Subject: New electric motor for small fishing boats

Hello,

We sell gear to anglers on inland lakes and want our own electric trolling motor: hung on the transom, steered by a tiller, run from one 12 V battery. We expect to sell 4,000 a year. It should cost us no more than 260 euros to make, with tooling spread over five years.

Our customers' transoms are 25 to 60 mm thick. The battery has M8 posts and sits up to 1.8 m away. It may be asked for 75 A at most. Standing still, the motor should push with at least 220 N. We sell in the 80 lb class, so the mount and tube must bear 356 N at the propeller, at full depth and steered any way, without a permanent bend.

People carry it to the water by hand: 12 kg at most, and short enough for a 1.35 m locker. Depth should adjust by 400 mm or more. It must steer all the way round and lock in at least five tilt positions, from upright to 80 degrees or more. A thumb should free the tilt with no more than 60 N, even with the motor hanging.

Speed must be stepless ahead and astern, with a neutral you can feel. The tiller should extend by 80 mm or more and bear 150 N when someone leans on it. Anglers also want to see the battery's charge and to charge a phone.

It lives in fresh water, rain and sun, in air up to 40 °C. Propellers hit stones. When that happens, the angler should be able to put it right in the boat with a spanner and a cheap spare.

Regards,
Purchasing

# The design

**What 12 volts can push**

I start with the thrust, because the brief holds two figures. I take 800 W, which is 67 A at 12 V and leaves room under 75 A. With about 7 Nm at 920 rpm on the shaft, 670 W reaches the propeller. A 256 mm propeller with a 79 mm hub sweeps 0.047 m². Even a loss-free disc of that size would give only (2 × 1000 × 0.047 × 670²)^(1/3), about 350 N. I expect about 245 N from real blades. To deliver 356 N I would need a propeller of some 430 mm, with a much longer skeg to guard it and more torque from the motor. So 356 N is a load to bear, and 220 N is the thrust to deliver.

The motor can sit in the head and drive down through a shaft and bevel gears, or sit under water. Gears need oil and a second set of bearings, and the head would have to lose the heat through plastic. I put a bought brushless set, 90 mm across, in a pod and let it turn the propeller directly. Its controller goes in the pod too. The transistors then lose their heat through a thermal pad and the casting to the water, and only two heavy leads and three thin wires run up the tube.

**The long lever**

At full depth the propeller's axis hangs 667 mm below the lower bush. The tube sees 356 × 667 = 237 Nm. A 26 mm tube with a 3 mm wall has a section modulus of 1,121 mm³, so the stress is about 212 MPa. Annealed stainless yields at about that figure, so I order the tube cold drawn, with 450 MPa proof stress. Aluminium of the same size would be lighter, but its end would move about 35 mm instead of 12. The steel tube weighs 1.6 kg at 910 mm long, and a solid bar would weigh 3.8 kg. The 20 mm bore takes the wires.

The tube runs in two acetal bushes at the ends of a carrier's 182 mm barrel. It turns all round in them and slides for depth. A nylon collar, clamped to the tube by a small knob, rests on the upper bush and carries the weight. For steering drag, a larger knob pushes an acetal wedge between the tube and the carrier. A bolt bearing directly on the tube would score it each time the motor is steered.

**Holding the tilt**

About the tilt pivot the lever is 778 mm and the moment 277 Nm. A friction clamp at 90 mm radius would have to hold 3 kN, which at a friction of 0.2 on two faces means squeezing with 7.5 kN. No hand knob does that. I use an 8 mm lock pin that lies in the carrier's slots and in notches of two sectors on the bracket, at 92.5 mm radius. Each side takes 1.5 kN over about 4 × 8 mm, or 47 MPa. Seven notches at 15 degrees cover 90 degrees. The carrier meets its upper stop 2 degrees past the last notch, so casting scatter cannot keep the pin out.

A thumb lever on the pivot presses a rod that lowers the pin by 9.2 mm against a spring. Nine working coils of 1.4 mm wire give about 1 N/mm, and with the pin lowered they are pressed by 26 mm, so the spring then pushes with about 26 N. The rod is 20 mm from the pivot and the thumb about 60 mm, so the thumb feels 9 N, or about 13 N with friction.

The bracket hooks over the transom and has two M10 screws with swivelling pads. I size it for 6.5 kN of clamping. Each screw then needs about 3.25 kN × 0.2 × 10 mm = 6.5 Nm, which is some 90 N on the handle. The bracket's knee comes to an estimated 140 MPa and the nut seats to 155, against a yield of 160.

**Keeping the water out**

The pod is three castings: housing with skeg and bulkhead, nose cone and tail cap. O-rings of 2 mm cord sit in gaps of 1.6 mm, so they are squeezed 20%. Two lip seals guard the shaft. The nose comes off with two screws for access to the power board. A rubber plug round the wires closes the foot of the tube, so that rain in the head does not run into the pod.

The propeller drives through a brass pin, 4 × 24 mm, across the 12 mm shaft. It shears at about 2 × 12.6 mm² × 6 mm × 230 MPa = 35 Nm, five times the working torque. I estimate that the hub yields at 40 Nm and the shaft at 49 Nm, so the pin should go before either. The nut draws its washer onto the shaft's shoulder and not onto the hub, so friction there does not bypass the pin. The shaft's end has a 4 mm hexagon socket, by which a key holds it while the nut is turned.

**A head that takes a leaning angler**

With the tiller out, 150 N acts 262 mm in front of its first bearing. The two bearings are 67.6 mm apart, so they see about 730 and 580 N. I put both in the lower shell, as closed eyes drilled in line, and make that shell of glass-filled nylon. The ASA cover then only sheds rain and holds the display, the boost button and the phone socket. Splitting the bearings between the halves would pass these forces through the cover's screws.

The tiller is an aluminium tube with a sleeve sliding on it. A key pin in a 100 mm slot turns the tube and sets the reach. Inside, a cam turns a potentiometer through a finger that floats in a notch, so leaning on the tiller does not load the potentiometer's shaft. A ball plunger drops into a groove at neutral. A lug on the cam stops the twist at 120 degrees each way. Under the sloping roof lies a board with charge lamps, a switch under the boost button and the 5 V supply for a USB socket.

**What 260 euros allows**

Milling the bracket, carrier and pod from solid would take too much machine time for this cost. At 4,000 a year, dies pay. These pieces are die cast in A380, machined only at seats, joints and holes, and powder coated. That asks for draft, even walls and 0.5 mm of stock on the pod's machined end faces. Notches and lock slots come straight from the die. Shell, collar, lever, knobs and propeller are moulded in glass-filled nylon, the thicker ones cored to avoid lumps. Tubes are cut from stock sizes. One bush serves both ends of the barrel. Bearings, seals, motor set, potentiometer, terminals and fasteners are bought standard.

**Putting it together**

The mount is built first, with carrier, lock and lever. The wires go through the tube, and the tube is sealed into the housing. The drive is assembled on the tail cap as a unit, with both bearings pressed onto the free shaft, and its leads are drawn through the bulkhead as it goes in. The power board follows, and the nose shuts last, before a leak test. Mount and collar slide onto the tube. Then come the shell with its tiller, the battery leads, the cover, the pin and propeller, and finally the fuse and rings on the leads.

**Against the brief**

- Battery: 67 A at rated power; that the controller holds the current under 75 A is to be tested. The leads are 2.1 m long with M8 rings, about 0.1 m of it inside the head. They reach 1.8 m from the head; whether that is enough for a battery on the floor with the motor raised is to be tested.
- Thrust of 220 N: to be tested; I expect 245 N. The 356 N of the class name is not delivered.
- Bearing 356 N: missed at two corners. The root of the first notch reaches an estimated 242 MPa, and a corner at the carrier's lever stop 193 MPa when steered across, against 160. I expect them to set slightly once and then stay elastic. The tube and the main sections hold by estimate, but the nut seats' 155 MPa is so near the yield that they must become thicker and be tested under load. Even a slight set is a permanent bend, so the sectors must become thicker round the notches, with a longer lock pin, and the carrier stronger at its lever stop, until both corners stay at least a tenth under 160 MPa. The sizes are to be worked out, and they will add some mass.
- Transom: met; the jaws take about 2 to 82 mm, against 25 to 60.
- Length: met, 1,200 mm against 1,350. Mass: about 8.3 kg by estimate, to be weighed.
- Depth: 581 mm of travel in the mount. Steering: all round in the mount. The nose reaches 118 mm in front of the transom's outer face, so both are met only while pod and propeller hang below the boat's bottom; on a tall transom less of the travel can be used. At full depth the blade tips lie 778 − 20 − 128 = 630 mm below the transom's top, so 400 mm of travel with all-round steering is left only on transoms up to 230 mm high. On taller ones it is missed, and the carrier must hold the tube further aft; which heights the customers have is still to be asked of the buyer.
- Tilt: met, seven positions to 90 degrees, against five to 80.
- Thumb force: to be tested. If the lock pin runs dry, a hanging motor may need about 53 N. Greased, I estimate 27 N, and 13 N if the other hand takes the weight. A spring of 1.8 mm wire would push with 76 N instead of 26, which puts 50 × 20 / 60 = 17 N more on the thumb and misses the 60 N in the dry case, at 70 N. The soft spring seats the pin with only about 17 N, so whether the pin seats in every notch is to be tested too.
- Tiller: reach met, 100 mm against 80. For 150 N I estimate 60 MPa in the shell, and 89 if it is pulled up; to be tested.
- Stepless speed, neutral, charge display and phone socket: provided; the electronics are to be tested.
- Stone strike: to be tested, since the pin's 35 Nm lies close under the hub's 40. A blade struck at its tip must also bear 35 / 0.128 = 273 N before the pin shears. Its root is yet to be worked out for that; if it is too weak, the pin must be thinner. A spanner and a new pin should restore the drive, but once the pin has sheared, the propeller no longer holds the shaft while the nut is undone. A 4 mm key, packed with the spare pin, then holds it by the socket in its end; that is to be tried too, and the buyer asked whether a key besides the spanner will do.
- Weather: to be tested. How hot the leads and the controller get at 67 A in air of 40 °C has to be calculated first. The wire plug is squeezed only lightly against the tube, and one spot of copper on the power board carries about 7 A. I will watch both on the first samples.
- Cost: not costed. Quotes, with the tooling spread over 5 × 4,000 = 20,000 motors, must show the 260 euros before release. Casting, moulding, stock tube and standard bought parts serve it.

The model below does not yet have the thicker sectors and nut seats, the longer lock pin and the stronger carrier with the tube further aft, and they hold up its release.

design.py (build123d, millimetres) builds the pieces and their assembly, and ends with product, the parts list, where each made piece names the folder of its shop programs. Its other words: bodies: what moves as one, the first standing still; joins: how the copies of a body hold; joints: a tree, each at 0 in the pose drawn; after: joints that move first; holds_by: the pair that keeps a setting, or hand, or load; lifts_off: kept on by its weight, or free to be pulled out; stops: copies that meet at the end of a range; followers: pushed along until they touch; springs: their two ends; cables: drawn only; order: each copy with the way it comes from, and how far; show: about six seconds of the product at work; stands: false if it is held, hung or bolted down; mounted: what a wall, door or bench holds; comes_out: pulls right out; slack: loose by nature, but captive; carries: the load of its use; yearly: how many are made in a year; spec: the ratings, loads, sizes and flows of such a product. Part 1 of 3:

FILE: design.py
"""Electric trolling motor, 12 V, 800 W, with transom clamp and telescopic tiller."""

from functools import cache
from math import cos, pi, radians, sin, tan

from build123d import *


CUT, KEEP = Mode.SUBTRACT, Mode.INTERSECT
X, Y, Z = Vector(1, 0, 0), Vector(0, 1, 0), Vector(0, 0, 1)

VOLTS, WATTS, THRUST = 12, 800, 356  # the rated thrust is the load to bear; at the bollard this propeller gives about 245 N

# Tube; heights above the skeg's tip
POD_Z, COLLAR_Z, PIVOT_Z, TILLER_Z = 150, 751, 674, 1146
TUBE_D, TUBE_WALL, TUBE_L, TUBE_Z = 26, 3, 910, 208
TUBE_THREAD, TUBE_PITCH = 28, 1.5  # M26 x 1.5

# Pod: x runs aft from the tube's axis
NOSE_TIP, TAIL_END = -178, 98
NOSE_JOINT, TAIL_JOINT = -85, 35  # seams between the three castings
POD_R, POD_WIDEST = 54, -70
NOSE_WALL, STOCK = 3.5, 0.5  # STOCK is left on castings for machining
POD_LINE = [(-50, POD_R), (-5, 53), (TAIL_JOINT, 51), (70, 48), (TAIL_END, 42.5)]
BOSS_D, BOSS_TOP = 34, 86
TAIL_STEP, TAIL_STEP_R = 90, 43.9  # the rim in front of the hub
SKEG = [(-50, -84, 4, 7), (-104, -30, 33, 6), (-146, 9, 57, 4.5), (-150, 22, 46, 2.5)]  # z, front, back, thickness
LUG_CIRCLE, LUG_SEAT, LUG_WAYS = 56, 40, (Z, Y, -Y)  # the tail's screws lie in spine and strakes
SPINE = [[(-60, -6, 3.4), (-26, 7.2, 3.4), (8, 13, 3.9), (36, 11.4, 5.6)], [(34, 11.7, 5.6), (52, 6.5, 5.35), (68, -3.5, 5), (82, -17, 4.5)]]  # x, crest over the screw, half width
STRAKE = [[(-42, -12, 3.4), (-16, -0.5, 3.3), (10, 6, 3.7), (36, 7.7, 5.6)], [(34, 7.8, 5.6), (52, 4, 5.35), (68, -6, 5), (82, -20, 4.5)]]
LUG_SCREWS = [(LUG_CIRCLE * sin(radians(a)), LUG_CIRCLE * cos(radians(a))) for a in (0, 120, 240)]
LUG_CORES = [*LUG_SCREWS, (0, 63)]  # the last one only lightens the spine
NOSE_MOUTH, NOSE_STEP, NOSE_BORE, NOSE_SPIGOT, NOSE_RING = 100, -74, 99, -64.5, -68.5  # the O-ring passes the screw holes in the wider mouth
NOSE_SCREW_X, NOSE_SCREW_R, NOSE_SCREW_TURNS = -78, 53.5, (-20, 160)  # two countersunk screws, on the wet side of the O-ring
TAIL_BORE, TAIL_SPIGOT, TAIL_RING = 97, 17, 28
SPIGOT_PLAY, GROOVE_W, GROOVE_DEPTH = 0.1, 2.8, 1.6  # for O-rings of 2 mm cord
BULKHEAD, BULKHEAD_BACK = -23, -19
BEARING_D, BEARING_W, FRONT_BEARING, REAR_BEARING, WAVE = 28, 8, -17, 79, 0.8  # bearings 6001
SEAL_D, SEAL_W, SEAL_END, SEAL_BOSS = 22, 7, 104, 107  # lip seals 12 x 22 x 7
STATOR_D, STATOR_FROM, STATOR_TO, ROTOR_D, ROTOR_BORE, ROTOR_SEAT, AIR_GAP = 90, 18, 68, 50, 16, 15.97, 0.7
ROTOR_KEY_X, ROTOR_KEY_L, ROTOR_KEY, KEYWAY_FLOOR = 43, 25, 5, 5  # parallel key DIN 6885 A 5 x 5 x 25
SHAFT_D, SHAFT_COLLAR, SHAFT_SHOULDER, SHAFT_END = 12, 17.2, 136.2, 152  # the nut draws its washer onto the shoulder, not onto the hub
SHAFT_HEX, SHAFT_HEX_DEPTH = 4, 4.5  # a key in this socket holds the shaft while the nut is turned
BEARING_SEAT, SEAL_LAND = 12.01, 11.97  # m5 under the bearings; the land lets the rear one pass
SHEAR_PIN, SHEAR_PIN_D, SHEAR_PIN_L = 130, 4, 24  # brass; it seats the hub, and shears if a blade strikes
PCB, BOARD_R, BOARD_X, PAD_T, PAD_GAP = 1.6, 46.5, -27.2, 1.5, 1.2
BOARD_SCREWS = [(s * y, z) for y, z in ((21, 36.5), (31, -26)) for s in (-1, 1)]
PAD_SIZE, PAD_Z, WIRE_WAY, WIRE_WAY_Z = (72, 15), -1.5, (30, 13), 37
STUD_V, STUD_STEP, STUD_FAN, STUD_BASE, STUD_PINS, STUD_HOLE = 13.9, 17.6, 15, 3, 4.435, 1.85  # a row of M5 stud terminals of nine pins each
STUDS = {name: (k * STUD_STEP, STUD_V) for k, name in enumerate(("plus", "U", "V", "W", "minus"), -2)}
PALM, BARREL_AT, BARREL_L = 1.5, (10, 0, 3), 12  # cable lugs M5, bent 45 degrees
LEAD_D, LEAD_Y, CORE_D, CORE_X, CORE_STEP, WIRE_SEAL_L = 6.4, 4.4, 1.4, -6, 2.6, 10  # the wires in the tube, fine-stranded
POWER_PLUGS = {"hall": (-9, -38.5), "head": (7, -38.5)}

# Propeller
HUB_FROM, HUB_TO, HUB_R, HUB_WALL = 99.5, 136, 39.5, 3.5
HUB_BOSS, HUB_FLOOR = 109, 132
PROP_PITCH, PROP_POSE = 160, -20
BLADE = [(30, 111, 35, 6), (46, 114.5, 47, 5.5), (64, 119, 58, 4.5), (82, 123, 63, 4), (98, 125.5, 60, 3.4), (111, 127, 50, 2.8), (120, 127.5, 37, 2.2), (125.5, 128, 23, 1.7),
         (128, 128, 9, 1.2)]  # radius, x, width, thickness

# Mount: x and z from the tilt pivot
TUBE_X = 57
JAW_X, LEG_X, SADDLE_Z, PLATE_Z, WEB, WING, BRACKET_Y = -3, -91, -20, -119, 5, 7.5, 56
LAND_Z, LAND = -43, 0.5  # the bearing plate is relieved under a land
SIDE_IN, SIDE_OUT, TOOTH_OUT, FLANGE_OUT, FLANGE, FLANGE_END = 27, 33, 31, 42, 6, 3.5
ARM = [(-110, -57), (-106.5, -5, 31), (16, 17, 500), (94, 28)]
RIB_Y, RIB_T = 19.5, 7  # two ribs round the knee, between the arms
SECTOR_R, TOOTH_R, LOCK_R, LOCK_D, NOTCHES, NOTCH_STEP, NOTCH_W = 87, 96.3, 92.5, 8, 7, 15, 9
ROD_X, ROD_D, ROD_HEAD, ROD_TOP, ROD_END, LOCK_TRAVEL, LEVER_SWING = 20, 12, 18, 1.5, 11, 9.2, 26
LOCK_Z = -(LOCK_R**2 - ROD_X**2) ** 0.5
SPRING_D, SPRING_WIRE, SPRING_L, SPRING_FREE = 17, 1.4, 45, 62  # nine working coils, about 1 N/mm
SHELF_Z = ROD_TOP - 3 - SPRING_L
PIVOT_D, PIVOT_HEAD, CLIP_D, CLIP_W = 12, 14.5, 9, 1.15  # groove for DIN 6799 9
CHEEK_IN, CHEEK_OUT, CHEEK_TOP, BARREL_D, BARREL_FROM, BARREL_TO = 21, 25, 16, 36, -108, 74
SLOT_DRAFT = 1.5
STOW_GAP, STOW_OVERRUN = 0.4, 2  # the carrier's nose meets the saddle only past the last notch
BEAD, BEADS = 1.3, [(BARREL_FROM + 1, -84), (34, 37.5), (62, 65.5)]  # rings round the barrel
BARREL_HALF = (BARREL_TO - BARREL_FROM) / 2
BUSH_D, BUSH_L, BUSH_FLANGE, BUSH_DRAFT, TUBE_PLAY = 30.5, 16, 3, 1, 0.4
BARB_AT, BARB_W, BARB_HOLE = 8, 3, 5.5  # holds each bush in the barrel
LUG_Y, LUG_Z, LUG_FRONT, LUG_BACK, LUG_NUT, LUG_WALL = -24, 51, -12.5, 14.5, -8.5, 3  # x from the tube's axis
SHOE_L, SHOE_T, SHOE_BACK, SHOE_WEDGE = 12, 10, -31, 30  # the friction shoe
SHOE_FROM = LUG_BACK - SHOE_L
HORN = [(9, 28, 60), (13, 52, 16), (4.5, 62, 10), (1, 69)]
DECK_Z, DECK_T, HORN_T, LEVER_W = 6, 4, 5.6, 30
HORN_ROOT, HORN_FILLET, HORN_CORE, HORN_CORE_AT = 6.2, 5, 4, (8.5, 0, 10.5)  # the horn thickens toward a cored root between the cheeks
SCREW_Y, SCREW_Z, NUT_X, NUT_BOSS = 44, -63, -104, (-111, 25)
SCREWS = [(-150, -SCREW_Y), (-159, SCREW_Y)]  # how far each is wound in
SCREW_D, SCREW_L, THREAD_FROM, SPIGOT_D = 10, 109, 12, 6
PAD_D, PAD_DEPTH, PAD_SHEET = 28, 3, 2.5
HANDLE_L, HANDLE_HANG, HANDLE_RIBS = 77, 22, (-39, -45, -51)
HANDLE_T, HANDLE_TIP, HANDLE_ROOT, HANDLE_WALL = 19, 9, -13, 3.5
COLLAR_AF, COLLAR_H, COLLAR_NOSE, COLLAR_WALL, COLLAR_SCREW = 48, 41, 36, 3, 20
COLLAR_SEAT, COLLAR_POCKET, COLLAR_RIB = 4.5, 10.7, 2.4  # the wall behind the M6 nut, its pocket and the ribs beside it
STEERING_KNOB, DEPTH_KNOB = (24.5, 21, 11, 24, 6.5), (1.5, 4, 8, 10.5, 8)  # stem, cone, rim, radius, stem radius
STEERING_BOLT, DEPTH_BOLT = 50, 30

# Head: z from the tiller's axis
WALL, HEAD_FRONT, HEAD_WIDEST, RIM_Z, RIM_SLOPE, LAP = 2.5, -122, -12, 8.5, 11, 6
RIM = (15, 43, 40)  # half width in front, half width, back
BAND = [(0, 0), (7, 0.4), (9.5, 3.2)]  # rise over the rim, inset
DOME = [(5, 2.8, 2.8), (22, 3.5, 6.5), (39, 11, 14.5), (56, 14, 26)]  # rise, inset in front, inset elsewhere
FLUTES, FLUTE_W, FLUTE_DEPTH = (-75, -55), 1, 0.4  # two lines up each flank
ROOF_FROM, ROOF_SLOPE, PEAK_X, ROOF_BACK = 17.5, 22.5, -38, (42, 23)
KEEL = [(-119, -17), (-76, -18, 25), (-52, -37, 8), (-30, -37), (42, -45)]
NECK_R, NECK_Z, NECK_END_R, NECK_END = 31, -38, 19.5, -96
GLAND_X, GLAND_Z, GLAND_D, DRAG_X, DRAG_Z = -67, -37, 20, -107, -23
DRAG_D, DRAG_L, DRAG_TIP_D, DRAG_TIP_L = 6, 16, 4, 1.5  # the drag screw rubs on the tiller with an acetal tip
DRAG_INSERT_D, DRAG_INSERT_Z = 7, -10  # its brass insert is set from inside, onto a shoulder
HEAD_SCREW_X, HEAD_SCREW_HOLE, HEAD_SCREWS = 16.2, 5.5, (-52, -67, -82)  # they end in the tube's wall and leave its bore to the wires
COVER_SCREWS = [(x, s * y, z) for x, y, z in ((-92, 15.8, -9), (-36, 26.5, 12)) for s in (-1, 1)]
EYES, EYE_R, EYE_T, EYE_BORE = (-117, -49.4), (13.4, 14.4), 3.7, 19.25  # the tiller's two bearings
SHELL_WALL, SOCKET_TOP, STAY_TURN = 3.2, -24.5, 55
CAM_R, CAM_L, TWIST, STOP_R, STOP_L, STOP_HALF = 14, 11, 120, 17.5, 4, 24
BALL_X, BALL_D, BALL_LIFT, BALL_OUT, PLUNGER_D, PLUNGER_L = -41, 8, 1.7, 2.2, 12, 22  # the neutral detent
POT_X, POT_WALL, POT_SHAFT, POT_TAB, DOG_X, DOG_L, DOG_W = -14.5, 2.5, 20, (7.8, 2.8, 1.2), -35.4, 13.5, 4
POSTS, POST_Z, INSERT_D, INSERT_L = [(-6, s * 27) for s in (-1, 1)], 2, 6, 8  # where the battery leads meet the pod's
WINDOW_X, WINDOW, BUTTON_X, BUTTON_D, BUTTON_STEM, USB_D = -64, (24, 26, 1), -91, 10, 6.8, 14
DISPLAY_DEPTH, DISPLAY_SCREWS = BUTTON_STEM + 2.7, [(-18, -11), (-18, 11), (18, 0)]  # the board lies under the roof, the window's middle at its zero
DISPLAY_EDGE = [(-34, 9), (-26, 9), (-22, 16), (23, 22)]
DISPLAY_PLUGS = {"head": (15.5, -13, 2.5), "pot": (15.5, 13, 2), "usb": (5, 15, 2)}  # middle and pitch
FACET, FACET_LEAN, FACET_W, FACET_FROM, FACET_TO = (-22, 37.5, 27), 21, 24, 19, 36
USB_SEAT, NOSE_RIB_Y, DRAINS = 3, 10.8, [(x, s * y, z) for x, y, z in ((-54.5, 9, GLAND_Z - 1), (-13.5, 10, NECK_END - 4), (13.5, 10, NECK_END - 4)) for s in (-1, 1)]
TILLER_D, TILLER_WALL, TILLER_FROM, TILLER_TO, JOURNAL_D, JOURNAL_FROM = 20, 2.5, -303, -47, 19, -125.5
CAM_PIN_X, KEY_X, KEY_D, REACH, DRAG_RING_X = -55, -145, 4, 100, -295
SLEEVE_D, SLEEVE_BORE, SLEEVE_FROM, SLEEVE_LEAD = 25, 20.4, -306, 2
GRIP_D, GRIP_TIP, GRIP_HEEL, GRIP_ROOT, FINGER_X, FINGER_STEP = 31.5, -323, -311, -131.5, -279, 20


def outline(points):
    """A face through (u, v) corners; a third number rounds the corner."""
    face = Face(Wire.make_polygon([p[:2] for p in points]))
    for u, v, *r in points:
        if r:
            face = face.fillet_2d(r[0], [face.vertices().sort_by_distance((u, v, 0))[0]])
    return face if face.normal_at().Z > 0 else -face


def oblong(u, v, w, h, r=0):
    return outline([(u + a * w / 2, v + b * h / 2, r)[: 3 if r else 2] for a, b in ((-1, -1), (1, -1), (1, 1), (-1, 1))])


def disc(d, u=0, v=0):
    return Pos(u, v) * Face(Wire.make_circle(d / 2))


def polygon(flats, sides=6, turn=0):
    r = flats / 2 / cos(pi / sides)
    return outline([(r * cos(radians(turn) + 2 * pi * k / sides), r * sin(radians(turn) + 2 * pi * k / sides)) for k in range(sides)])


def foil(front, back, thickness, land=1.0, middle=0, slope=0):
    """A lens from front to back with blunt edges."""
    point = lambda u, v: (u, middle + v + slope * u)
    arcs = [Edge.make_three_point_arc(point(a, s * land / 2), point((a + b) / 2, s * thickness / 2), point(b, s * land / 2)) for a, b, s in ((front, back, -1), (back, front, 1))]
    return Face(Wire([arcs[0], Edge.make_line(arcs[0] @ 1, arcs[1] @ 0), arcs[1], Edge.make_line(arcs[1] @ 1, arcs[0] @ 0)]))


def across(x):
    return Plane.YZ.offset(x)


def level(z):
    return Plane.XY.offset(z)


def side(y=0):
    """The plane of the side view; its normal points to -y."""
    return Plane.XZ.offset(-y)


def prism(plane, face, depth, draft=0, mode=Mode.ADD):
    """Extrudes a face from a plane, narrowing by the draft; a negative depth goes the other way."""
    solid = Solid.extrude(face, Z * abs(depth))
    if draft:
        solid = solid.draft([f for f in solid.faces() if abs(f.normal_at().Z) < 0.5], Plane.XY, draft)
    return add(plane * (solid if depth > 0 else solid.mirror(Plane.XY)), mode=mode)


def slab(face, half, draft=0, mode=Mode.ADD):
    """A side view, extruded both ways from the middle plane."""
    if not draft:
        return prism(side(half), face, 2 * half, mode=mode)
    return add(prism(side(), face, half, draft, Mode.PRIVATE).fuse(prism(side(), face, -half, draft, Mode.PRIVATE)), mode=mode)


def spun(points, mode=Mode.ADD, at=Plane.XY):
    """Revolves (x, radius) corners about the plane's x axis."""
    return revolve(at * outline(points), Axis(at.origin, at.x_dir), mode=mode)


def upright(x=0):
    return Plane((x, 0, 0), Z, Y)


def drill(at, along, d, depth, mode=CUT, point=False, draft=0):
    """A hole, d across at its end; a cored one widens toward its mouth by the draft."""
    corners = [(0, d / 2 + depth * tan(radians(draft))), (0, 0), (depth + 0.3 * d * point, 0), (depth, d / 2)]
    return spun(corners, mode, Plane(at, along, Plane(at, z_dir=along).x_dir))


def cored(at, along, d, depth):
    return drill(at, along, d, depth, draft=0.6)


def place(at, z_dir=Z, x_dir=None):
    return Plane(origin=at, x_dir=x_dir, z_dir=z_dir).location


# ---------------------------------------------------------------- pod


def lug(y, z, toward, rows):
    """A streamlined lug round one of the tail's screws."""
    loft([Plane((x, y, z), toward.cross(X), X) * outline([(-w - 0.5, crest - 24), (-w, crest, 3), (w, crest, 3), (w + 0.5, crest - 24)]) for x, crest, w in rows])


def pod_radius(x):
    return POD_R * (1 - ((x - POD_WIDEST) / (POD_WIDEST - NOSE_TIP)) ** 2) ** 0.5


def pod_skin(aft):
    """The outside of the housing, or of the tail cap, as cast."""
    front = NOSE_JOINT - STOCK
    with BuildPart() as skin:
        with BuildSketch():
            with BuildLine():
                Spline((front, pod_radius(front)), *POD_LINE)
                Polyline(POD_LINE[-1], (TAIL_END, 0), (front, 0), (front, pod_radius(front)))
            make_face()
        revolve(axis=Axis.X)
        for (y, z), toward, rows in zip(LUG_SCREWS, LUG_WAYS, (SPINE, STRAKE, STRAKE)):
            lug(y, z, toward, rows[aft])
        split(bisect_by=across(TAIL_JOINT + (-STOCK if aft else STOCK)), keep=Keep.TOP if aft else Keep.BOTTOM)
    return skin.part


def spigot(bore, shoulder, end, ring):
    """Corners of a spigot with its O-ring groove and lead-in, from the shoulder on."""
    r, floor, way = (bore - SPIGOT_PLAY) / 2, bore / 2 - GROOVE_DEPTH, 1 if end > shoulder else -1
    a, b = ring - way * GROOVE_W / 2, ring + way * GROOVE_W / 2
    return [(shoulder, r), (a, r), (a, floor), (b, floor), (b, r), (end - way * 0.6, r), (end, r - 0.6)]


def mouth(bore, face, depth):
    """Corners of a bore with a lead-in for the O-ring."""
    way = 1 if depth > 0 else -1
    return [(face, bore / 2 + 0.8), (face + way * 1.4, bore / 2), (face + depth, bore / 2)]


FRONT_SEAT = [*mouth(NOSE_MOUTH, NOSE_JOINT, NOSE_STEP - NOSE_JOINT), (NOSE_STEP + 0.9, NOSE_BORE / 2), (NOSE_SPIGOT + 1, NOSE_BORE / 2)]
NOSE_PROFILE = [(NOSE_JOINT, (NOSE_MOUTH - SPIGOT_PLAY) / 2), (NOSE_STEP - 0.5, (NOSE_MOUTH - SPIGOT_PLAY) / 2), *spigot(NOSE_BORE, NOSE_STEP, NOSE_SPIGOT, NOSE_RING)]
NOSE_SCREWS = [Z.rotate(Axis.X, turn) for turn in NOSE_SCREW_TURNS]
REAR_SEAT = mouth(TAIL_BORE, TAIL_JOINT, TAIL_SPIGOT - TAIL_JOINT - 1)
BEARING_MOUTH, REAR_STOP = FRONT_BEARING + BEARING_W + 1, REAR_BEARING + BEARING_W + WAVE
LUG_THREAD, NOSE_THREAD = (14, 18), (8, 9.5)  # tapped and drilled depth


def tapped_m4(at, along, tapped, drilled):
    drill(at, along, 4, tapped)
    drill(at, along, 3.3, drilled, point=True)


def cast_housing():
    with BuildPart() as housing:
        add(pod_skin(aft=False))
        spun([(40, 0), (BOSS_TOP, 0), (BOSS_TOP, BOSS_D / 2, 1), (40, BOSS_D / 2)], at=upright())
        loft([level(z) * foil(*section, land=1.4) for z, *section in SKEG], ruled=True)
        # Board room, motor room and the bulkhead between them
        spun([(NOSE_JOINT - 1, 0), (NOSE_JOINT - 1, 49.75), (NOSE_STEP, 49.55), (NOSE_STEP + 1, 49.25), (BULKHEAD, 48.2, 1.2), (BULKHEAD, 0)], CUT)
        spun([(TAIL_JOINT + 1, 0), (TAIL_JOINT + 1, 48.25), (BULKHEAD_BACK, 47.2, 1), (BULKHEAD_BACK, 19, 1.5), (BEARING_MOUTH, 18.4), (BEARING_MOUTH, 13.75),
              (FRONT_BEARING + STOCK, 13.5), (FRONT_BEARING + STOCK, 11), (BULKHEAD_BACK, 10.5), (BULKHEAD_BACK, 0)], CUT)
        prism(across(BULKHEAD_BACK), oblong(0, WIRE_WAY_Z, *WIRE_WAY, 6), -5, 4, CUT)
        prism(across(BULKHEAD), oblong(0, PAD_Z, PAD_SIZE[0] + 1, PAD_SIZE[1] + 1, 3), BOARD_X + PAD_GAP - BULKHEAD, 5)
        for y, z in BOARD_SCREWS:
            prism(across(BULKHEAD), disc(7.6, y, z), BOARD_X - BULKHEAD, 4)
        for y, z in LUG_CORES:
            drill((TAIL_JOINT + STOCK, y, z), -X, 2.6, 12, draft=1.2)
        drill((0, 0, BOSS_TOP), -Z, 22.5, 36, draft=1.3)
    return housing.part

def make_housing():
    with BuildPart() as housing:
        add(cast_housing())
        split(bisect_by=across(NOSE_JOINT), keep=Keep.TOP)
        drill((TAIL_JOINT, 0, 0), X, 150, 2 * STOCK)
        for seat in (FRONT_SEAT, REAR_SEAT, mouth(BEARING_D, BEARING_MOUTH, FRONT_BEARING - BEARING_MOUTH)):
            spun([(seat[0][0], 0), *seat, (seat[-1][0], 0)], CUT)
        for y, z in BOARD_SCREWS:
            drill((BOARD_X, y, z), X, 3, 12)
        for out in NOSE_SCREWS:  # countersunk for ISO 10642 M4
            spun([(NOSE_SCREW_R + 1, 0), (NOSE_SCREW_R + 1, 5.48), (NOSE_SCREW_R - 2.38, 2.1), (45, 2.1), (45, 0)], CUT, Plane((NOSE_SCREW_X, 0, 0), out, X))
        for y, z in LUG_SCREWS:
            tapped_m4((TAIL_JOINT, y, z), -X, *LUG_THREAD)
        drill((0, 0, BOSS_TOP), -Z, TUBE_D, TUBE_THREAD + 2)
        drill((0, 0, BOSS_TOP), -Z, TUBE_D - TUBE_PITCH, 46)
    return housing.part

def cast_nose():
    with BuildPart() as nose:
        shoulder, end = NOSE_JOINT + STOCK, NOSE_SPIGOT + STOCK
        for wall, back, mode in ((0, shoulder, Mode.ADD), (NOSE_WALL, -116, CUT)):
            with BuildSketch():
                with Locations((POD_WIDEST, 0)):
                    Ellipse(POD_WIDEST - NOSE_TIP - wall, POD_R - wall)
                add(oblong(back - 100, 50, 200, 100), mode=KEEP)
            revolve(axis=Axis.X, mode=mode)
        spun([(shoulder, 0), (shoulder, 50.6), (end, 50.1), (end, 0)])
        spun([(-116, 0), (-116, 45.4), (end, 46.2), (end, 0)], CUT)
        boss = prism(across(-150), oblong(0, 45.5, 9.9, 18.2, 4.5), 150 + end, 0.6, Mode.PRIVATE)  # keeps a screw's hole blind
        boss &= spun([(-150, 0), (-150, 34), (-132, 42.5), (-112, 48), (end, 48), (end, 0)], Mode.PRIVATE)
        add([boss.rotate(Axis.X, turn) for turn in NOSE_SCREW_TURNS])
    return nose.part


def make_nose():
    with BuildPart() as nose:
        add(cast_nose())
        spun([(NOSE_JOINT, 60), *NOSE_PROFILE, (NOSE_SPIGOT, 0), (0, 0), (0, 60)], CUT)
        for out in NOSE_SCREWS:
            tapped_m4(X * NOSE_SCREW_X + out * NOSE_MOUTH / 2, -out, *NOSE_THREAD)
    return nose.part


STATOR_SEAT = [(TAIL_SPIGOT, STATOR_D / 2 + 0.5), (TAIL_SPIGOT + 0.5, STATOR_D / 2), (STATOR_TO, STATOR_D / 2), (STATOR_TO, 41)]
SHAFT_SEATS = [(REAR_BEARING - 1, BEARING_D / 2 + 0.5), (REAR_BEARING - 0.5, BEARING_D / 2), (REAR_STOP, BEARING_D / 2), (REAR_STOP, SEAL_D / 2 + 0.4),
               (REAR_STOP + 1, SEAL_D / 2), (SEAL_END, SEAL_D / 2)]


def cast_tail():
    with BuildPart() as tail:
        shoulder, end = TAIL_JOINT - STOCK, TAIL_SPIGOT - STOCK
        add(pod_skin(aft=True))
        spun([(TAIL_STEP, POD_R), (TAIL_STEP, TAIL_STEP_R), (TAIL_END, POD_LINE[-1][1] - 0.4), (TAIL_END, POD_R)], CUT)
        spun([(shoulder, 0), (shoulder, 49.1), (end, 48.8), (end, 0)])
        spun([(TAIL_END, 0), (TAIL_END, 15.5), (SEAL_BOSS, 15, 1), (SEAL_BOSS, 0)])
        spun([(end, 0), (end, 44.75), (STATOR_TO - STOCK, 44.1), (STATOR_TO - STOCK, 42.5), (83, 41.7, 5), (93, 37.5, 2), (93, 18.5, 2), (REAR_BEARING - 1, 17.8), (REAR_BEARING - 1, 13.75),
              (REAR_STOP - STOCK, 13.5), (REAR_STOP - STOCK, 10.8), (SEAL_END, 10.55), (SEAL_END, 8.6), (SEAL_BOSS, 8.4), (SEAL_BOSS, 0)], CUT)
        for (y, z), toward in zip(LUG_SCREWS, LUG_WAYS):
            prism(Plane((LUG_SEAT, y, z), toward.cross(X), X), oblong(0, 10, 7.6, 29, 1.5), TAIL_END - LUG_SEAT, -0.7, CUT)
            drill((LUG_SEAT, y, z), -X, 4.6, LUG_SEAT - shoulder, draft=2)
    return tail.part


def make_tail():
    with BuildPart() as tail:
        add(cast_tail())
        spun([(TAIL_JOINT, 80), *spigot(TAIL_BORE, TAIL_JOINT, TAIL_SPIGOT, TAIL_RING), *STATOR_SEAT, *SHAFT_SEATS, (SEAL_END, 0), (0, 0), (0, 80)], CUT)
    return tail.part


LAND_FROM = REAR_BEARING + BEARING_W + 1
SHAFT = [(FRONT_BEARING, SHAFT_D / 2 - 0.5), (FRONT_BEARING + 0.5, BEARING_SEAT / 2), (FRONT_BEARING + BEARING_W, BEARING_SEAT / 2), (FRONT_BEARING + BEARING_W, 7.5), (STATOR_FROM - 2, 7.5),
         (STATOR_FROM, ROTOR_SEAT / 2), (STATOR_TO, ROTOR_SEAT / 2), (STATOR_TO, SHAFT_COLLAR / 2), (REAR_BEARING, SHAFT_COLLAR / 2), (REAR_BEARING, BEARING_SEAT / 2), (LAND_FROM, BEARING_SEAT / 2),
         (LAND_FROM, SEAL_LAND / 2), (SHAFT_SHOULDER - 1, SEAL_LAND / 2), (SHAFT_SHOULDER, SHAFT_D / 2 - 0.3), (SHAFT_SHOULDER, 4), (SHAFT_END - 0.8, 4), (SHAFT_END, 3.2)]


def make_shaft():
    with BuildPart() as shaft:
        spun([(FRONT_BEARING, 0), *SHAFT, (SHAFT_END, 0)])
        with BuildSketch(level(KEYWAY_FLOOR)), Locations((ROTOR_KEY_X, 0)):
            SlotOverall(ROTOR_KEY_L + 0.2, ROTOR_KEY)
        extrude(amount=ROTOR_KEY, mode=CUT)
        drill((SHEAR_PIN, 0, SHAFT_D), -Z, SHEAR_PIN_D + 0.1, 2 * SHAFT_D)
        drill((SHAFT_END, 0, 0), -X, SHAFT_HEX + 0.1, SHAFT_HEX_DEPTH + 1.5, point=True)  # the broach's pilot hole
        prism(across(SHAFT_END), polygon(SHAFT_HEX), -SHAFT_HEX_DEPTH, mode=CUT)
    return shaft.part


def blade_slope(r):
    return PROP_PITCH / (2 * pi * max(r, HUB_R + 4))


def make_propeller():
    with BuildPart() as propeller:
        spun([(HUB_FROM, 0), (HUB_FROM, HUB_R), (128, HUB_R - 0.24, 9), (HUB_TO, 34, 2.5), (HUB_TO, 0)])
        blade = loft([Plane((0, 0, r), Y, -Z) * foil(-w / 2, w / 2, t, 0.9, x, blade_slope(r)) for r, x, w, t in BLADE], mode=Mode.PRIVATE)
        add([blade.rotate(Axis.X, a) for a in (0, 120, 240)])
        # The hub is cored from the front, round a boss with three ribs
        room = spun([(HUB_FROM, 0), (HUB_FROM, HUB_R - HUB_WALL + 0.3), (124, HUB_R - HUB_WALL - 0.3), (HUB_FLOOR, 32), (HUB_FLOOR, 9.5), (HUB_BOSS, 9.2), (HUB_BOSS, 0)], CUT)
        rib = prism(across(HUB_FLOOR), oblong(0, 22.5, 3, 30), HUB_BOSS + 7 - HUB_FLOOR, 1, Mode.PRIVATE) & room
        add([rib.rotate(Axis.X, a) for a in (0, 120, 240)])
        prism(across(HUB_FLOOR), oblong(0, 0, SHEAR_PIN_D + 6.6, SHEAR_PIN_L + 6.6, 3), HUB_BOSS - HUB_FLOOR, 0.6)
        cored((HUB_FROM, 0, 0), X, SHAFT_D + 0.1, HUB_TO - HUB_FROM)
        prism(across(SHEAR_PIN + SHEAR_PIN_D / 2), oblong(0, 0, SHEAR_PIN_D + 0.2, SHEAR_PIN_L + 0.6), HUB_FROM - SHEAR_PIN, -0.55, CUT)
    return propeller.part


def make_power_board():
    with BuildPart() as board:
        with BuildSketch() as edge:
            Circle(BOARD_R)
            add(oblong(0, WIRE_WAY_Z + 10, WIRE_WAY[0], WIRE_WAY[1] + 19, 3), mode=CUT)
            with Locations(BOARD_SCREWS):
                Circle(1.6, mode=CUT)
            with Locations(list(STUDS.values())), GridLocations(STUD_PINS, STUD_PINS, 3, 3):
                Circle(STUD_HOLE / 2, mode=CUT)
        extrude(amount=PCB)
    return board.part


def make_thermal_pad():
    with BuildPart() as pad:
        prism(Plane.XY, oblong(0, 0, *PAD_SIZE, 3), PAD_T)
    return pad.part


def make_tube():
    with BuildPart() as tube:
        r = TUBE_D / 2
        spun([(0, r - TUBE_WALL), (0, r - 1), (1, r), (TUBE_L, r), (TUBE_L, r - TUBE_WALL)], at=upright())
        for z in HEAD_SCREWS:
            drill((r, 0, TILLER_Z + z - TUBE_Z), -X, 5, r)
    return tube.part


def make_wire_seal():
    """Plugs the tube's foot round the wires, so that rain in the head can't reach the pod"""
    with BuildPart() as seal:
        r = TUBE_D / 2 - TUBE_WALL
        spun([(-2, 0), (-2, r + 1.5), (0, r + 1.5), (0, r + 0.45), (WIRE_SEAL_L - 4, r + 0.35), (WIRE_SEAL_L, r - 0.5), (WIRE_SEAL_L, 0)], at=upright())
        for x, y, d in [(0, s * LEAD_Y, LEAD_D - 0.2) for s in (-1, 1)] + [(CORE_X, s * CORE_STEP, CORE_D - 0.2) for s in (-1, 0, 1)]:
            drill((x, y, -2), Z, d, WIRE_SEAL_L + 2)
    return seal.part


# ---------------------------------------------------------------- mount


def throat(wall=0):
    """The opening that takes the transom, or the outside of the web round it."""
    foot = SCREW_Z - NUT_BOSS[1] / 2
    return [(LEG_X - wall - 0.6, foot), (LEG_X - wall, SADDLE_Z + wall, 16 + wall), (JAW_X + wall, SADDLE_Z + wall, 1.5 + wall), (JAW_X + wall + 1, PLATE_Z)]


def web(wall):
    """Leg, saddle and bearing plate, seen from the side, before the throat is cut."""
    return outline(throat(wall)[:-1] + [(JAW_X + WEB + 1.4, PLATE_Z - 1), (JAW_X, PLATE_Z - 1), (JAW_X, -60), (LEG_X + 2, -60), (LEG_X + 2, throat()[0][1])])


def between_sides():
    """The room between the bracket's sides, which opens upward for draft."""
    return outline([(s * (SIDE_IN + z * tan(radians(0.75))), z) for s, z in ((-1, -200), (1, -200), (1, 200), (-1, 200))])


def make_bracket(drilled=True):
    with BuildPart() as flank:
        start, (toe, knee, crown, heel) = SIDE_IN - 2, ARM
        for r, out in ((TOOTH_R, TOOTH_OUT), (SECTOR_R, SIDE_OUT)):
            sector = prism(side(-start), disc(2 * r), out - start, 1.5, Mode.PRIVATE)
            add(sector & slab(outline([(2, -110), (110, -110), (heel[0] + 16, heel[1]), (2, crown[1] - 4.5)]), 40, mode=Mode.PRIVATE))
        arm = [(toe[0] + 2, SCREW_Z), (LEG_X - 2, SCREW_Z), (LEG_X - 2, SADDLE_Z - 14), (LEG_X + 13, SADDLE_Z + 2), (0, SADDLE_Z + 2), (0, PLATE_Z + 1), (6, PLATE_Z + 1), (14, -80),
               (crown[0], crown[1] - 2), (knee[0] + 2, knee[1] - 2, knee[2] - 2)]
        prism(side(-start), outline(arm), SIDE_OUT - start, 1.5)
        inner = [(toe[0] + FLANGE, toe[1]), (knee[0] + FLANGE, knee[1] - FLANGE, knee[2] - FLANGE), (crown[0], crown[1] - FLANGE_END, crown[2]), (heel[0], heel[1] - FLANGE_END)]
        prism(side(-start), outline(ARM + inner[::-1]), FLANGE_OUT - start, 1.5)
        for k in range(NOTCHES):
            notch = oblong(ROD_X, LOCK_Z + LOCK_D / 2 - 10, NOTCH_W, 20.8, 4).rotate(Axis.Z, k * NOTCH_STEP)
            prism(side(-SIDE_OUT), notch, start - SIDE_OUT, 1.5, CUT)
        prism(side(-start), oblong((NUT_BOSS[0] + LEG_X) / 2 - 1, SCREW_Z, LEG_X - NUT_BOSS[0] - 1, NUT_BOSS[1] + 1, 3), BRACKET_Y - start, 1)
        prism(side(-start), web(WING + 0.4), BRACKET_Y - start, 0.75)
        prism(across(-150), between_sides(), 300, mode=CUT)
    with BuildPart() as rib:
        foot = throat()[0][1]
        prism(level(foot), oblong(LEG_X, -RIB_Y, 160, RIB_T + 1), -foot, 0.6)
        back = [(toe[0], foot), knee, (-55, 3, 30), (-22, SADDLE_Z + 2), (LEG_X + 13, SADDLE_Z + 2), (LEG_X - 2, SADDLE_Z - 14), (LEG_X - 2, foot)]
        slab(outline(back), BRACKET_Y, mode=KEEP)
    with BuildPart() as bracket:
        slab(web(WEB + 0.4), SIDE_IN + 1, 0.75)
        add([flank.part, rib.part])
        prism(side(-BRACKET_Y), oblong(NUT_X + 4.2, SCREW_Z, 9.4, 17, 0.8), SCREW_Y - 9.5 - BRACKET_Y, 1, CUT)  # for an M10 nut
        split(bisect_by=side(), keep=Keep.TOP)
        split(bisect_by=level(PLATE_Z), keep=Keep.TOP)
        slab(outline([(LEG_X - 0.6, -130), *throat(), (JAW_X + 1, -130)]), BRACKET_Y, mode=CUT)
        slab(outline([(JAW_X, LAND_Z), (JAW_X + 0.2 + LAND, LAND_Z - LAND), (JAW_X + 1 + LAND, PLATE_Z), (JAW_X, PLATE_Z)]), BRACKET_Y, mode=CUT)
        mirror(about=Plane.XZ)
        if drilled:
            drill((0, -BRACKET_Y, 0), Y, PIVOT_D + 0.1, 2 * BRACKET_Y)
            for _, y in SCREWS:
                drill((NUT_BOSS[0] - 1, y, SCREW_Z), X, 11, 30)
    return bracket.part


def between_cheeks():
    return outline([(x, s * (CHEEK_IN - (x - 20) * tan(radians(0.6)))) for x, s in ((-100, -1), (TUBE_X - 2, -1), (TUBE_X - 2, 1), (-100, 1))])


def shoe_face(x):
    """The y of the shoe's wedge face, which touches the tube."""
    return -(TUBE_D / 2 - x * sin(radians(SHOE_WEDGE))) / cos(radians(SHOE_WEDGE))


BARB_HOLES = [(Vector(TUBE_X + s * (BARREL_D / 2 + BEAD), 0, end - s * (BARB_AT + 2.2)), -s * X) for s, end in ((1, BARREL_TO), (-1, BARREL_FROM))]
SHOE_TIP = shoe_face(LUG_BACK)
SHOE_WAY = oblong((SHOE_BACK + SHOE_TIP + 0.3) / 2, LUG_Z, SHOE_TIP - SHOE_BACK + 0.3, SHOE_T + 0.2)


def make_carrier(drilled=True):
    with BuildPart() as carrier:
        r, nose = BARREL_D / 2, SADDLE_Z + WEB + STOW_GAP
        slab(outline([(nose, CHEEK_TOP, 2), (nose, -3, 6), (-6, -13, 6), (3.3, -13.5, 7), (3.5, BARREL_FROM, 2), (TUBE_X + 2.5, BARREL_FROM), (TUBE_X + 2.5, CHEEK_TOP)]), CHEEK_OUT, 0.75)
        slab(outline([(-11, 12, 6), (-11, -11, 9), (5, -11, 5), (5, -32, 3), (32, -8, 10), (32, 12, 4)]), SIDE_IN - 0.6, 0.75)  # thicker round the pivot
        prism(level(BARREL_FROM), between_cheeks(), 130, mode=CUT)
        # The spring's shelf and the lever's stop
        prism(across(TUBE_X), oblong(0, SHELF_Z - 2.1, 2 * CHEEK_IN + 2, 5), 7 - TUBE_X, 0.75)
        prism(across(TUBE_X), oblong(0, DECK_Z + DECK_T + 2, 2 * CHEEK_IN + 2, 4.2), 30 - TUBE_X, 0.75)
        rings = [p for a, b in BEADS for p in ((a, r), (a + 0.5, r + BEAD), (b - 0.5, r + BEAD), (b, r))]
        spun([(BARREL_FROM, 0), (BARREL_FROM, r), *rings, (BARREL_TO, r), (BARREL_TO, 0)], at=upright(TUBE_X))
        prism(side(), oblong(TUBE_X + (LUG_FRONT + LUG_BACK - 2) / 2, LUG_Z, LUG_BACK - LUG_FRONT - 1, SHOE_T + 2 * LUG_WALL + 1.2, 1.5), LUG_WALL - SHOE_BACK, 1)
        prism(side(LUG_Y + 6), oblong(TUBE_X + LUG_NUT + 2.45, LUG_Z, 5.4, 10.1), r, -0.6, CUT)  # for an M6 nut
        for end, way in ((BARREL_FROM, Z), (BARREL_TO, -Z)):
            drill((TUBE_X, 0, end), way, BUSH_D - 2 * BARREL_HALF * tan(radians(BUSH_DRAFT)), BARREL_HALF, draft=BUSH_DRAFT)
        prism(across(TUBE_X), SHOE_WAY, r + 1, -0.6, CUT)
        for s in (-1, 1):  # the lock pin's slots open outward
            prism(side(s * (CHEEK_IN - 0.5)), oblong(ROD_X, LOCK_Z - LOCK_TRAVEL / 2, LOCK_D + 0.4, LOCK_D + LOCK_TRAVEL + 0.2, 4), -s * 6, -SLOT_DRAFT, CUT)
        if drilled:
            drill((0, -40, 0), Y, PIVOT_D + 0.1, 80)
            drill((TUBE_X + LUG_FRONT - 1, LUG_Y, LUG_Z), X, 6.5, 2 - LUG_FRONT)
            drill((ROD_X, 0, SHELF_Z + 1), -Z, ROD_D + 0.5, 8)
            for start, way in BARB_HOLES:
                drill(start, way, BARB_HOLE, 6)
    return carrier.part


def make_shoe():
    """The steering knob pushes this wedge between the tube and the lug's wall"""
    with BuildPart() as shoe:
        prism(level(-SHOE_T / 2), outline([(SHOE_FROM, SHOE_BACK), (LUG_BACK, SHOE_BACK), (LUG_BACK, SHOE_TIP), (SHOE_FROM, shoe_face(SHOE_FROM))]), SHOE_T)
        drill((SHOE_FROM, LUG_Y, 0), X, 6.5, SHOE_L)
    return shoe.part


def make_bush():
    with BuildPart() as bush:
        spun([(BUSH_FLANGE, 0), (BUSH_FLANGE, BARREL_D / 2), (0, BARREL_D / 2), (0, BUSH_D / 2), (-BUSH_L, BUSH_D / 2 - BUSH_L * tan(radians(BUSH_DRAFT))), (-BUSH_L, 0)], at=upright())
        slab(outline([(BUSH_D / 2 - 1, -BARB_AT), (BUSH_D / 2 + 0.4, -BARB_AT), (BUSH_D / 2 + 0.4, -BARB_AT - 1), (BUSH_D / 2 - 1, -BARB_AT - 6)]), BARB_W / 2)
        cored((0, 0, BUSH_FLANGE), -Z, TUBE_D + TUBE_PLAY, BUSH_FLANGE + BUSH_L / 2)
        cored((0, 0, -BUSH_L), Z, TUBE_D + TUBE_PLAY, BUSH_L / 2)
        prism(level(-BUSH_L), oblong(0, -TUBE_D / 2, 4, 10), BUSH_L - 2, 1, CUT)
    return bush.part

def make_lever():
    with BuildPart() as lever:
        slab(disc(PIVOT_D + 7), CHEEK_IN - 0.3, 0.6)
        slab(oblong(10.5, DECK_Z + DECK_T / 2, 47, DECK_T, 1.2), CHEEK_IN - 3, 0.6)
        slab(oblong(ROD_X, (ROD_TOP + DECK_Z + 2) / 2, 4.2, DECK_Z + 2 - ROD_TOP, 2), LEVER_W / 2, 0.6)  # the toe
        foot, reach = DECK_Z + DECK_T - 0.1, HORN_ROOT / 2 + HORN_FILLET + 1
        root = [(reach, DECK_Z + 1), (reach, foot), (HORN_ROOT / 2, foot, HORN_FILLET)]
        front, back = [[(HORN[0][0] + s * half, *rest) for half, *rest in root] + [(x + s * HORN_T / 2, *rest) for x, *rest in HORN] for s in (-1, 1)]
        slab(outline(front[:-1] + [(-4.5, 66, 1), (-4.5, HORN[-1][1], 1)] + back[::-1]), LEVER_W / 2, 1)
        for way in (Y, -Y):
            cored(-way * CHEEK_IN, way, PIVOT_D + 0.2, CHEEK_IN)
            cored(Vector(HORN_CORE_AT) - way * CHEEK_IN, way, HORN_CORE, CHEEK_IN)
    return lever.part


ROD_L = ROD_TOP - LOCK_Z + ROD_END
ROD = [(0, ROD_HEAD / 2 - 0.5), (0.5, ROD_HEAD / 2), (3, ROD_HEAD / 2), (3, ROD_D / 2), (ROD_L - 1, ROD_D / 2), (ROD_L, ROD_D / 2 - 1)]


def make_push_rod():
    with BuildPart() as rod:
        spun([(0, 0), *ROD, (ROD_L, 0)])
        drill((ROD_TOP - LOCK_Z, 0, ROD_D), -Z, LOCK_D + 0.1, 2 * ROD_D)
        drill((ROD_L, 0, 0), -X, 5, ROD_END)  # for the lock pin's set screw
    return rod.part


PIVOT_GRIP = 2 * SIDE_OUT + 0.8
PIVOT_PIN = [(-2.5, PIVOT_HEAD / 2 - 0.8), (-1.7, PIVOT_HEAD / 2), (0, PIVOT_HEAD / 2), (0, PIVOT_D / 2), (PIVOT_GRIP, PIVOT_D / 2), (PIVOT_GRIP, CLIP_D / 2), (PIVOT_GRIP + CLIP_W, CLIP_D / 2),
             (PIVOT_GRIP + CLIP_W, PIVOT_D / 2), (PIVOT_GRIP + 3, PIVOT_D / 2), (PIVOT_GRIP + 3.8, PIVOT_D / 2 - 0.8)]

def make_pivot_pin():
    with BuildPart() as pin:
        spun([(PIVOT_PIN[0][0], 0), *PIVOT_PIN, (PIVOT_PIN[-1][0], 0)])
    return pin.part


def make_clamp_screw(riveted=True):
    with BuildPart() as screw:
        r, neck = SCREW_D / 2, SCREW_L + PAD_SHEET + 0.3
        end = [(neck, 4.25), (neck + 1.5, 4.25), (neck + 1.5, 0)] if riveted else [(neck + 3, SPIGOT_D / 2), (neck + 3, 0)]
        spun([(-r, 0), (-r, r, r - 0.5), (SCREW_L, r), (SCREW_L, SPIGOT_D / 2), *[(neck, SPIGOT_D / 2)] * riveted, *end])
        drill((0, -r, 0), Y, 4.1, SCREW_D)
    return screw.part


PAD_LINE = [(0, 0), (0, 6.5, 2 * PAD_SHEET), (PAD_DEPTH, 11, PAD_SHEET), (PAD_DEPTH, PAD_D / 2)]
PAD_FACE = [(PAD_SHEET, 0), (PAD_SHEET, 5.75, PAD_SHEET), (PAD_DEPTH + PAD_SHEET, 10.25, 2 * PAD_SHEET), (PAD_DEPTH + PAD_SHEET, PAD_D / 2)]


def make_clamp_pad():
    with BuildPart() as pad:
        spun(PAD_LINE + PAD_FACE[::-1], at=upright())
        drill((0, 0, 0), Z, SPIGOT_D + 0.4, PAD_SHEET)
    return pad.part


def fork():
    """The slot in the handle, whose floor stops it on the screw; the rivet alone takes the torque, along the cheeks."""
    reach, floor = 30, (SCREW_D / 2 + 0.05) / cos(radians(HANDLE_HANG))
    rise = reach * tan(radians(HANDLE_HANG)) - floor
    with BuildPart() as slot:
        slab(outline([(-reach, 30), (-reach, rise), (0, -floor, SCREW_D / 2), (reach, rise), (reach, 30)]), SCREW_D)
        prism(level(-floor), oblong(0, 0, 3 * reach, SCREW_D + 0.4), 40, -0.55, KEEP)
    return slot.part


HANDLE_POCKET = [(-6, -7, 1), (-9.6, -62, 1), (-4, -56.5, 5), (4, -56.5, 5), (9.6, -62, 1), (6, -7, 1), (0, -9.4, 5)]


def handle_half(z):
    """Half the thickness, which tapers from the fork to the tip."""
    return (HANDLE_T - (HANDLE_T - HANDLE_TIP) * min(z - HANDLE_ROOT, 0) / (-HANDLE_L - HANDLE_ROOT)) / 2


def handle_edge(front=0, back=0):
    """What lies between the handle's two faces, or so far inside them."""
    heights = (40, HANDLE_ROOT, -HANDLE_L - 30)
    corners = [(front - handle_half(z), z) for z in heights] + [(handle_half(z) - back, z) for z in heights[::-1]]
    return prism(across(-50), outline(corners), 100, mode=Mode.PRIVATE)


def make_handle():
    with BuildPart() as handle:
        top = side(HANDLE_T / 2)
        prism(top, outline([(-8, 8, 7.5), (-13, -48, 80), (-12.5, -HANDLE_L, 11.5), (12.5, -HANDLE_L, 11.5), (13, -48, 80), (8, 8, 7.5)]), HANDLE_T, 1)
        add(handle_edge(), mode=KEEP)
        front = handle.faces().filter_by(lambda face: face.normal_at().Y < -0.9)
        fillet(front.edges().filter_by(lambda edge: abs(edge.center().X) > 1 or abs(edge.center().Z - HANDLE_ROOT) > 1), 1.5)
        prism(side(-HANDLE_T / 2), oblong(0, 10.5 - HANDLE_L, 18, 13, 6.4), -HANDLE_T, 1, CUT)
        add(prism(top, outline(HANDLE_POCKET), HANDLE_T, 1, Mode.PRIVATE) & handle_edge(HANDLE_WALL, -1), mode=CUT)
        for z in HANDLE_RIBS:
            prism(side(0.3 - handle_half(z)), oblong(0, z, 14, 2, 0.9), 1, 5)
        add(fork(), mode=CUT)
        for way in (Y, -Y):
            cored(-way * HANDLE_T / 2, way, 4.1, HANDLE_T / 2)
    return handle.part


def collar_body(inset):
    """Eight flats and a nose toward the knob, inset by a wall."""
    with BuildPart() as body:
        a, b, nose = COLLAR_AF / 2 - inset, 11 - 0.4 * inset, COLLAR_NOSE - inset
        half = [(-a, b, 1.5), (-b, a, 1.5), (b, a, 1.5), (nose - 9 + 0.6 * inset, 8.35 - inset), (nose, 8.35 - inset)]
        prism(level(-1), outline([(x, -y, *r) for x, y, *r in half] + half[::-1]), COLLAR_H + 1, 0.6)
        slab(outline([(-30, -2), (40, -2), (40, COLLAR_H - 13 - inset), (16 - inset / 4, COLLAR_H - inset), (-30, COLLAR_H - inset)]), 30, mode=KEEP)
    return body.part


COLLAR_FOOT = [(-60, 0), (16, 0), (COLLAR_NOSE, 10), (80, 10), (80, -40), (-60, -40)]


def make_collar(drilled=True):
    with BuildSketch() as keyhole:
        Circle(TUBE_D / 2 + 3.2)
        add(oblong(COLLAR_NOSE, 0, 2 * COLLAR_NOSE, COLLAR_POCKET + 2 * COLLAR_RIB))
        fillet(keyhole.vertices().group_by(Axis.X)[0], COLLAR_WALL / 2)
    with BuildSketch() as pocket:
        Rectangle(COLLAR_NOSE - COLLAR_SEAT, COLLAR_POCKET, align=(Align.MIN, Align.CENTER))
        Circle(TUBE_D / 2 + 2.8, mode=CUT)
        fillet(pocket.vertices().group_by(Axis.X)[0], COLLAR_WALL / 2)
    with BuildPart() as cage:  # the sleeve round the tube, and two ribs that tie the nut's seat to it
        prism(level(COLLAR_H - 1), keyhole.face(), 1 - COLLAR_H, 0.6)
        prism(level(-1), pocket.face(), COLLAR_H + 1, 0.6, CUT)
        add(collar_body(COLLAR_WALL / 2), mode=KEEP)
    with BuildPart() as collar:
        add(collar_body(0))
        add(collar_body(COLLAR_WALL), mode=CUT)
        add(cage.part)
        slab(outline(COLLAR_FOOT), 30, mode=CUT)
        cored((0, 0, 0), Z, TUBE_D - 1, COLLAR_H)
        if drilled:
            drill((0, 0, 0), Z, TUBE_D + TUBE_PLAY, COLLAR_H)
            drill((COLLAR_NOSE, 0, COLLAR_SCREW), -X, 6.5, COLLAR_NOSE)
    return collar.part


def lobes(r, depth):
    points = [Vector(r * (1 + depth * cos(radians(6 * a))), 0).rotate(Axis.Z, a) for a in range(15, 375, 5)]
    return Face(Wire([Edge.make_spline(points, periodic=True)]))


def knob_hollow(wall):
    stem, cone, rim, r, stem_r = STEERING_KNOB
    rows = ((STEERING_HEAD + 3.5 + wall, stem_r + 7 - wall, 0.04), (stem + cone + 1, r - wall, 0.1), (stem + cone + rim + 1, r + 0.3 - wall, 0.1))
    return loft([level(z) * lobes(*size) for z, *size in rows], ruled=True, mode=Mode.PRIVATE)


def knob_bolt(length):
    """ISO 4017 M6."""
    return stack((polygon(10), 0, 4), (6, -length, 0))


def make_knob(stem, cone, rim, r, stem_r, bolt):
    with BuildPart() as knob:
        top = stem + cone + rim
        prism(level(stem), disc(2 * stem_r), -stem, 0.6)
        loft([level(z) * lobes(*size) for z, *size in ((stem, stem_r + 0.3, 0.01), (stem + cone, r, 0.1), (top, r + 0.3, 0.1))], ruled=True)
        if r > 15:
            add(knob_hollow(3), mode=CUT)
        spun([(top, 0), (top, 0.8 * r), (top - 0.5 * rim, 1.15 * r), (top + 2, 1.15 * r), (top + 2, 0)], CUT, upright())
        add(bolt, mode=CUT)  # moulded over the bolt's head
    return knob.part


STEERING_HEAD = STEERING_BOLT - LUG_BACK + LUG_NUT - 1.2
DEPTH_KNOB_X = COLLAR_NOSE + 2
DEPTH_HEAD = DEPTH_BOLT + TUBE_D / 2 - DEPTH_KNOB_X


def make_steering_knob():
    return make_knob(*STEERING_KNOB, Pos(Z=STEERING_HEAD) * knob_bolt(STEERING_BOLT))


def make_depth_knob():
    return make_knob(*DEPTH_KNOB, Pos(Z=DEPTH_HEAD) * knob_bolt(DEPTH_BOLT))


# ---------------------------------------------------------------- head


def rim_z(x, rise=0):
    return RIM_Z + rise + x * tan(radians(RIM_SLOPE))


def roof_z(x):
    return ROOF_FROM + (x - HEAD_FRONT) * tan(radians(ROOF_SLOPE))


def on_roof(x):
    return Plane((x, 0, roof_z(x)), Vector(1, 0, tan(radians(ROOF_SLOPE))), Vector(-tan(radians(ROOF_SLOPE)), 0, 1))


DISPLAY = on_roof(WINDOW_X).offset(-DISPLAY_DEPTH - PCB)
FAR_FACET = Plane(FACET, X, (0, cos(radians(FACET_LEAN)), sin(radians(FACET_LEAN))))


def plan(rise, front, inset):
    """The head's outline, so far above the sloping rim and so far inside it."""
    nose, half, back = max(RIM[0] - front, 0.5), RIM[1] - inset, RIM[2] - inset
    flank = [(HEAD_FRONT - 8, nose), (-75, 0.3 * nose + 0.7 * half), (HEAD_WIDEST, half), (0.3 * HEAD_WIDEST + 0.7 * back, 0.72 * half)]
    points = [(x, y, rim_z(x, rise)) for x, y in [(x, -y) for x, y in flank] + [(back, 0)] + flank[::-1]]
    curve = Edge.make_spline(points, parameters=[0, 58, 122, 160, 195, 230, 268, 332, 390])
    return Face(Wire([curve, Edge.make_line(points[-1], points[0])]))


@cache
def cover_body(inset):
    with BuildPart() as body:
        band = [(-2, inset - 0.1), (LAP + (WALL - inset), inset + 0.1)] if inset else BAND
        loft([plan(rise, i, i) for rise, i in band], ruled=True)
        loft([plan(rise - 4 * bool(inset) * (rise < LAP), a + inset, b + inset * (1 + rise / 300)) for rise, a, b in DOME])
        drop, front = inset / cos(radians(ROOF_SLOPE)), HEAD_FRONT + inset
        slab(outline([(front - 0.3, -30), (front + 0.2, roof_z(front) - drop, 2), (PEAK_X, roof_z(PEAK_X) - drop, 16 - inset), (ROOF_BACK[0], ROOF_BACK[1] - drop), (ROOF_BACK[0], -30)]), 60, mode=KEEP)
    return body.part


def tiller_notch():
    """The opening in the cover's front, clear of the tiller."""
    r = JOURNAL_D / 2 + 0.7
    return outline([(-r - 0.5, -25), (r + 0.5, -25), (r, r, r - 0.2), (-r, r, r - 0.2)])


def nut_room(more=0):
    """A flat seat for the socket's nut, opening downward"""
    return loft([FAR_FACET.offset(more - USB_SEAT) * disc(19.4 + 2 * more), level(4) * disc(29 + 2 * more, FACET[0], 24)], mode=Mode.PRIVATE)
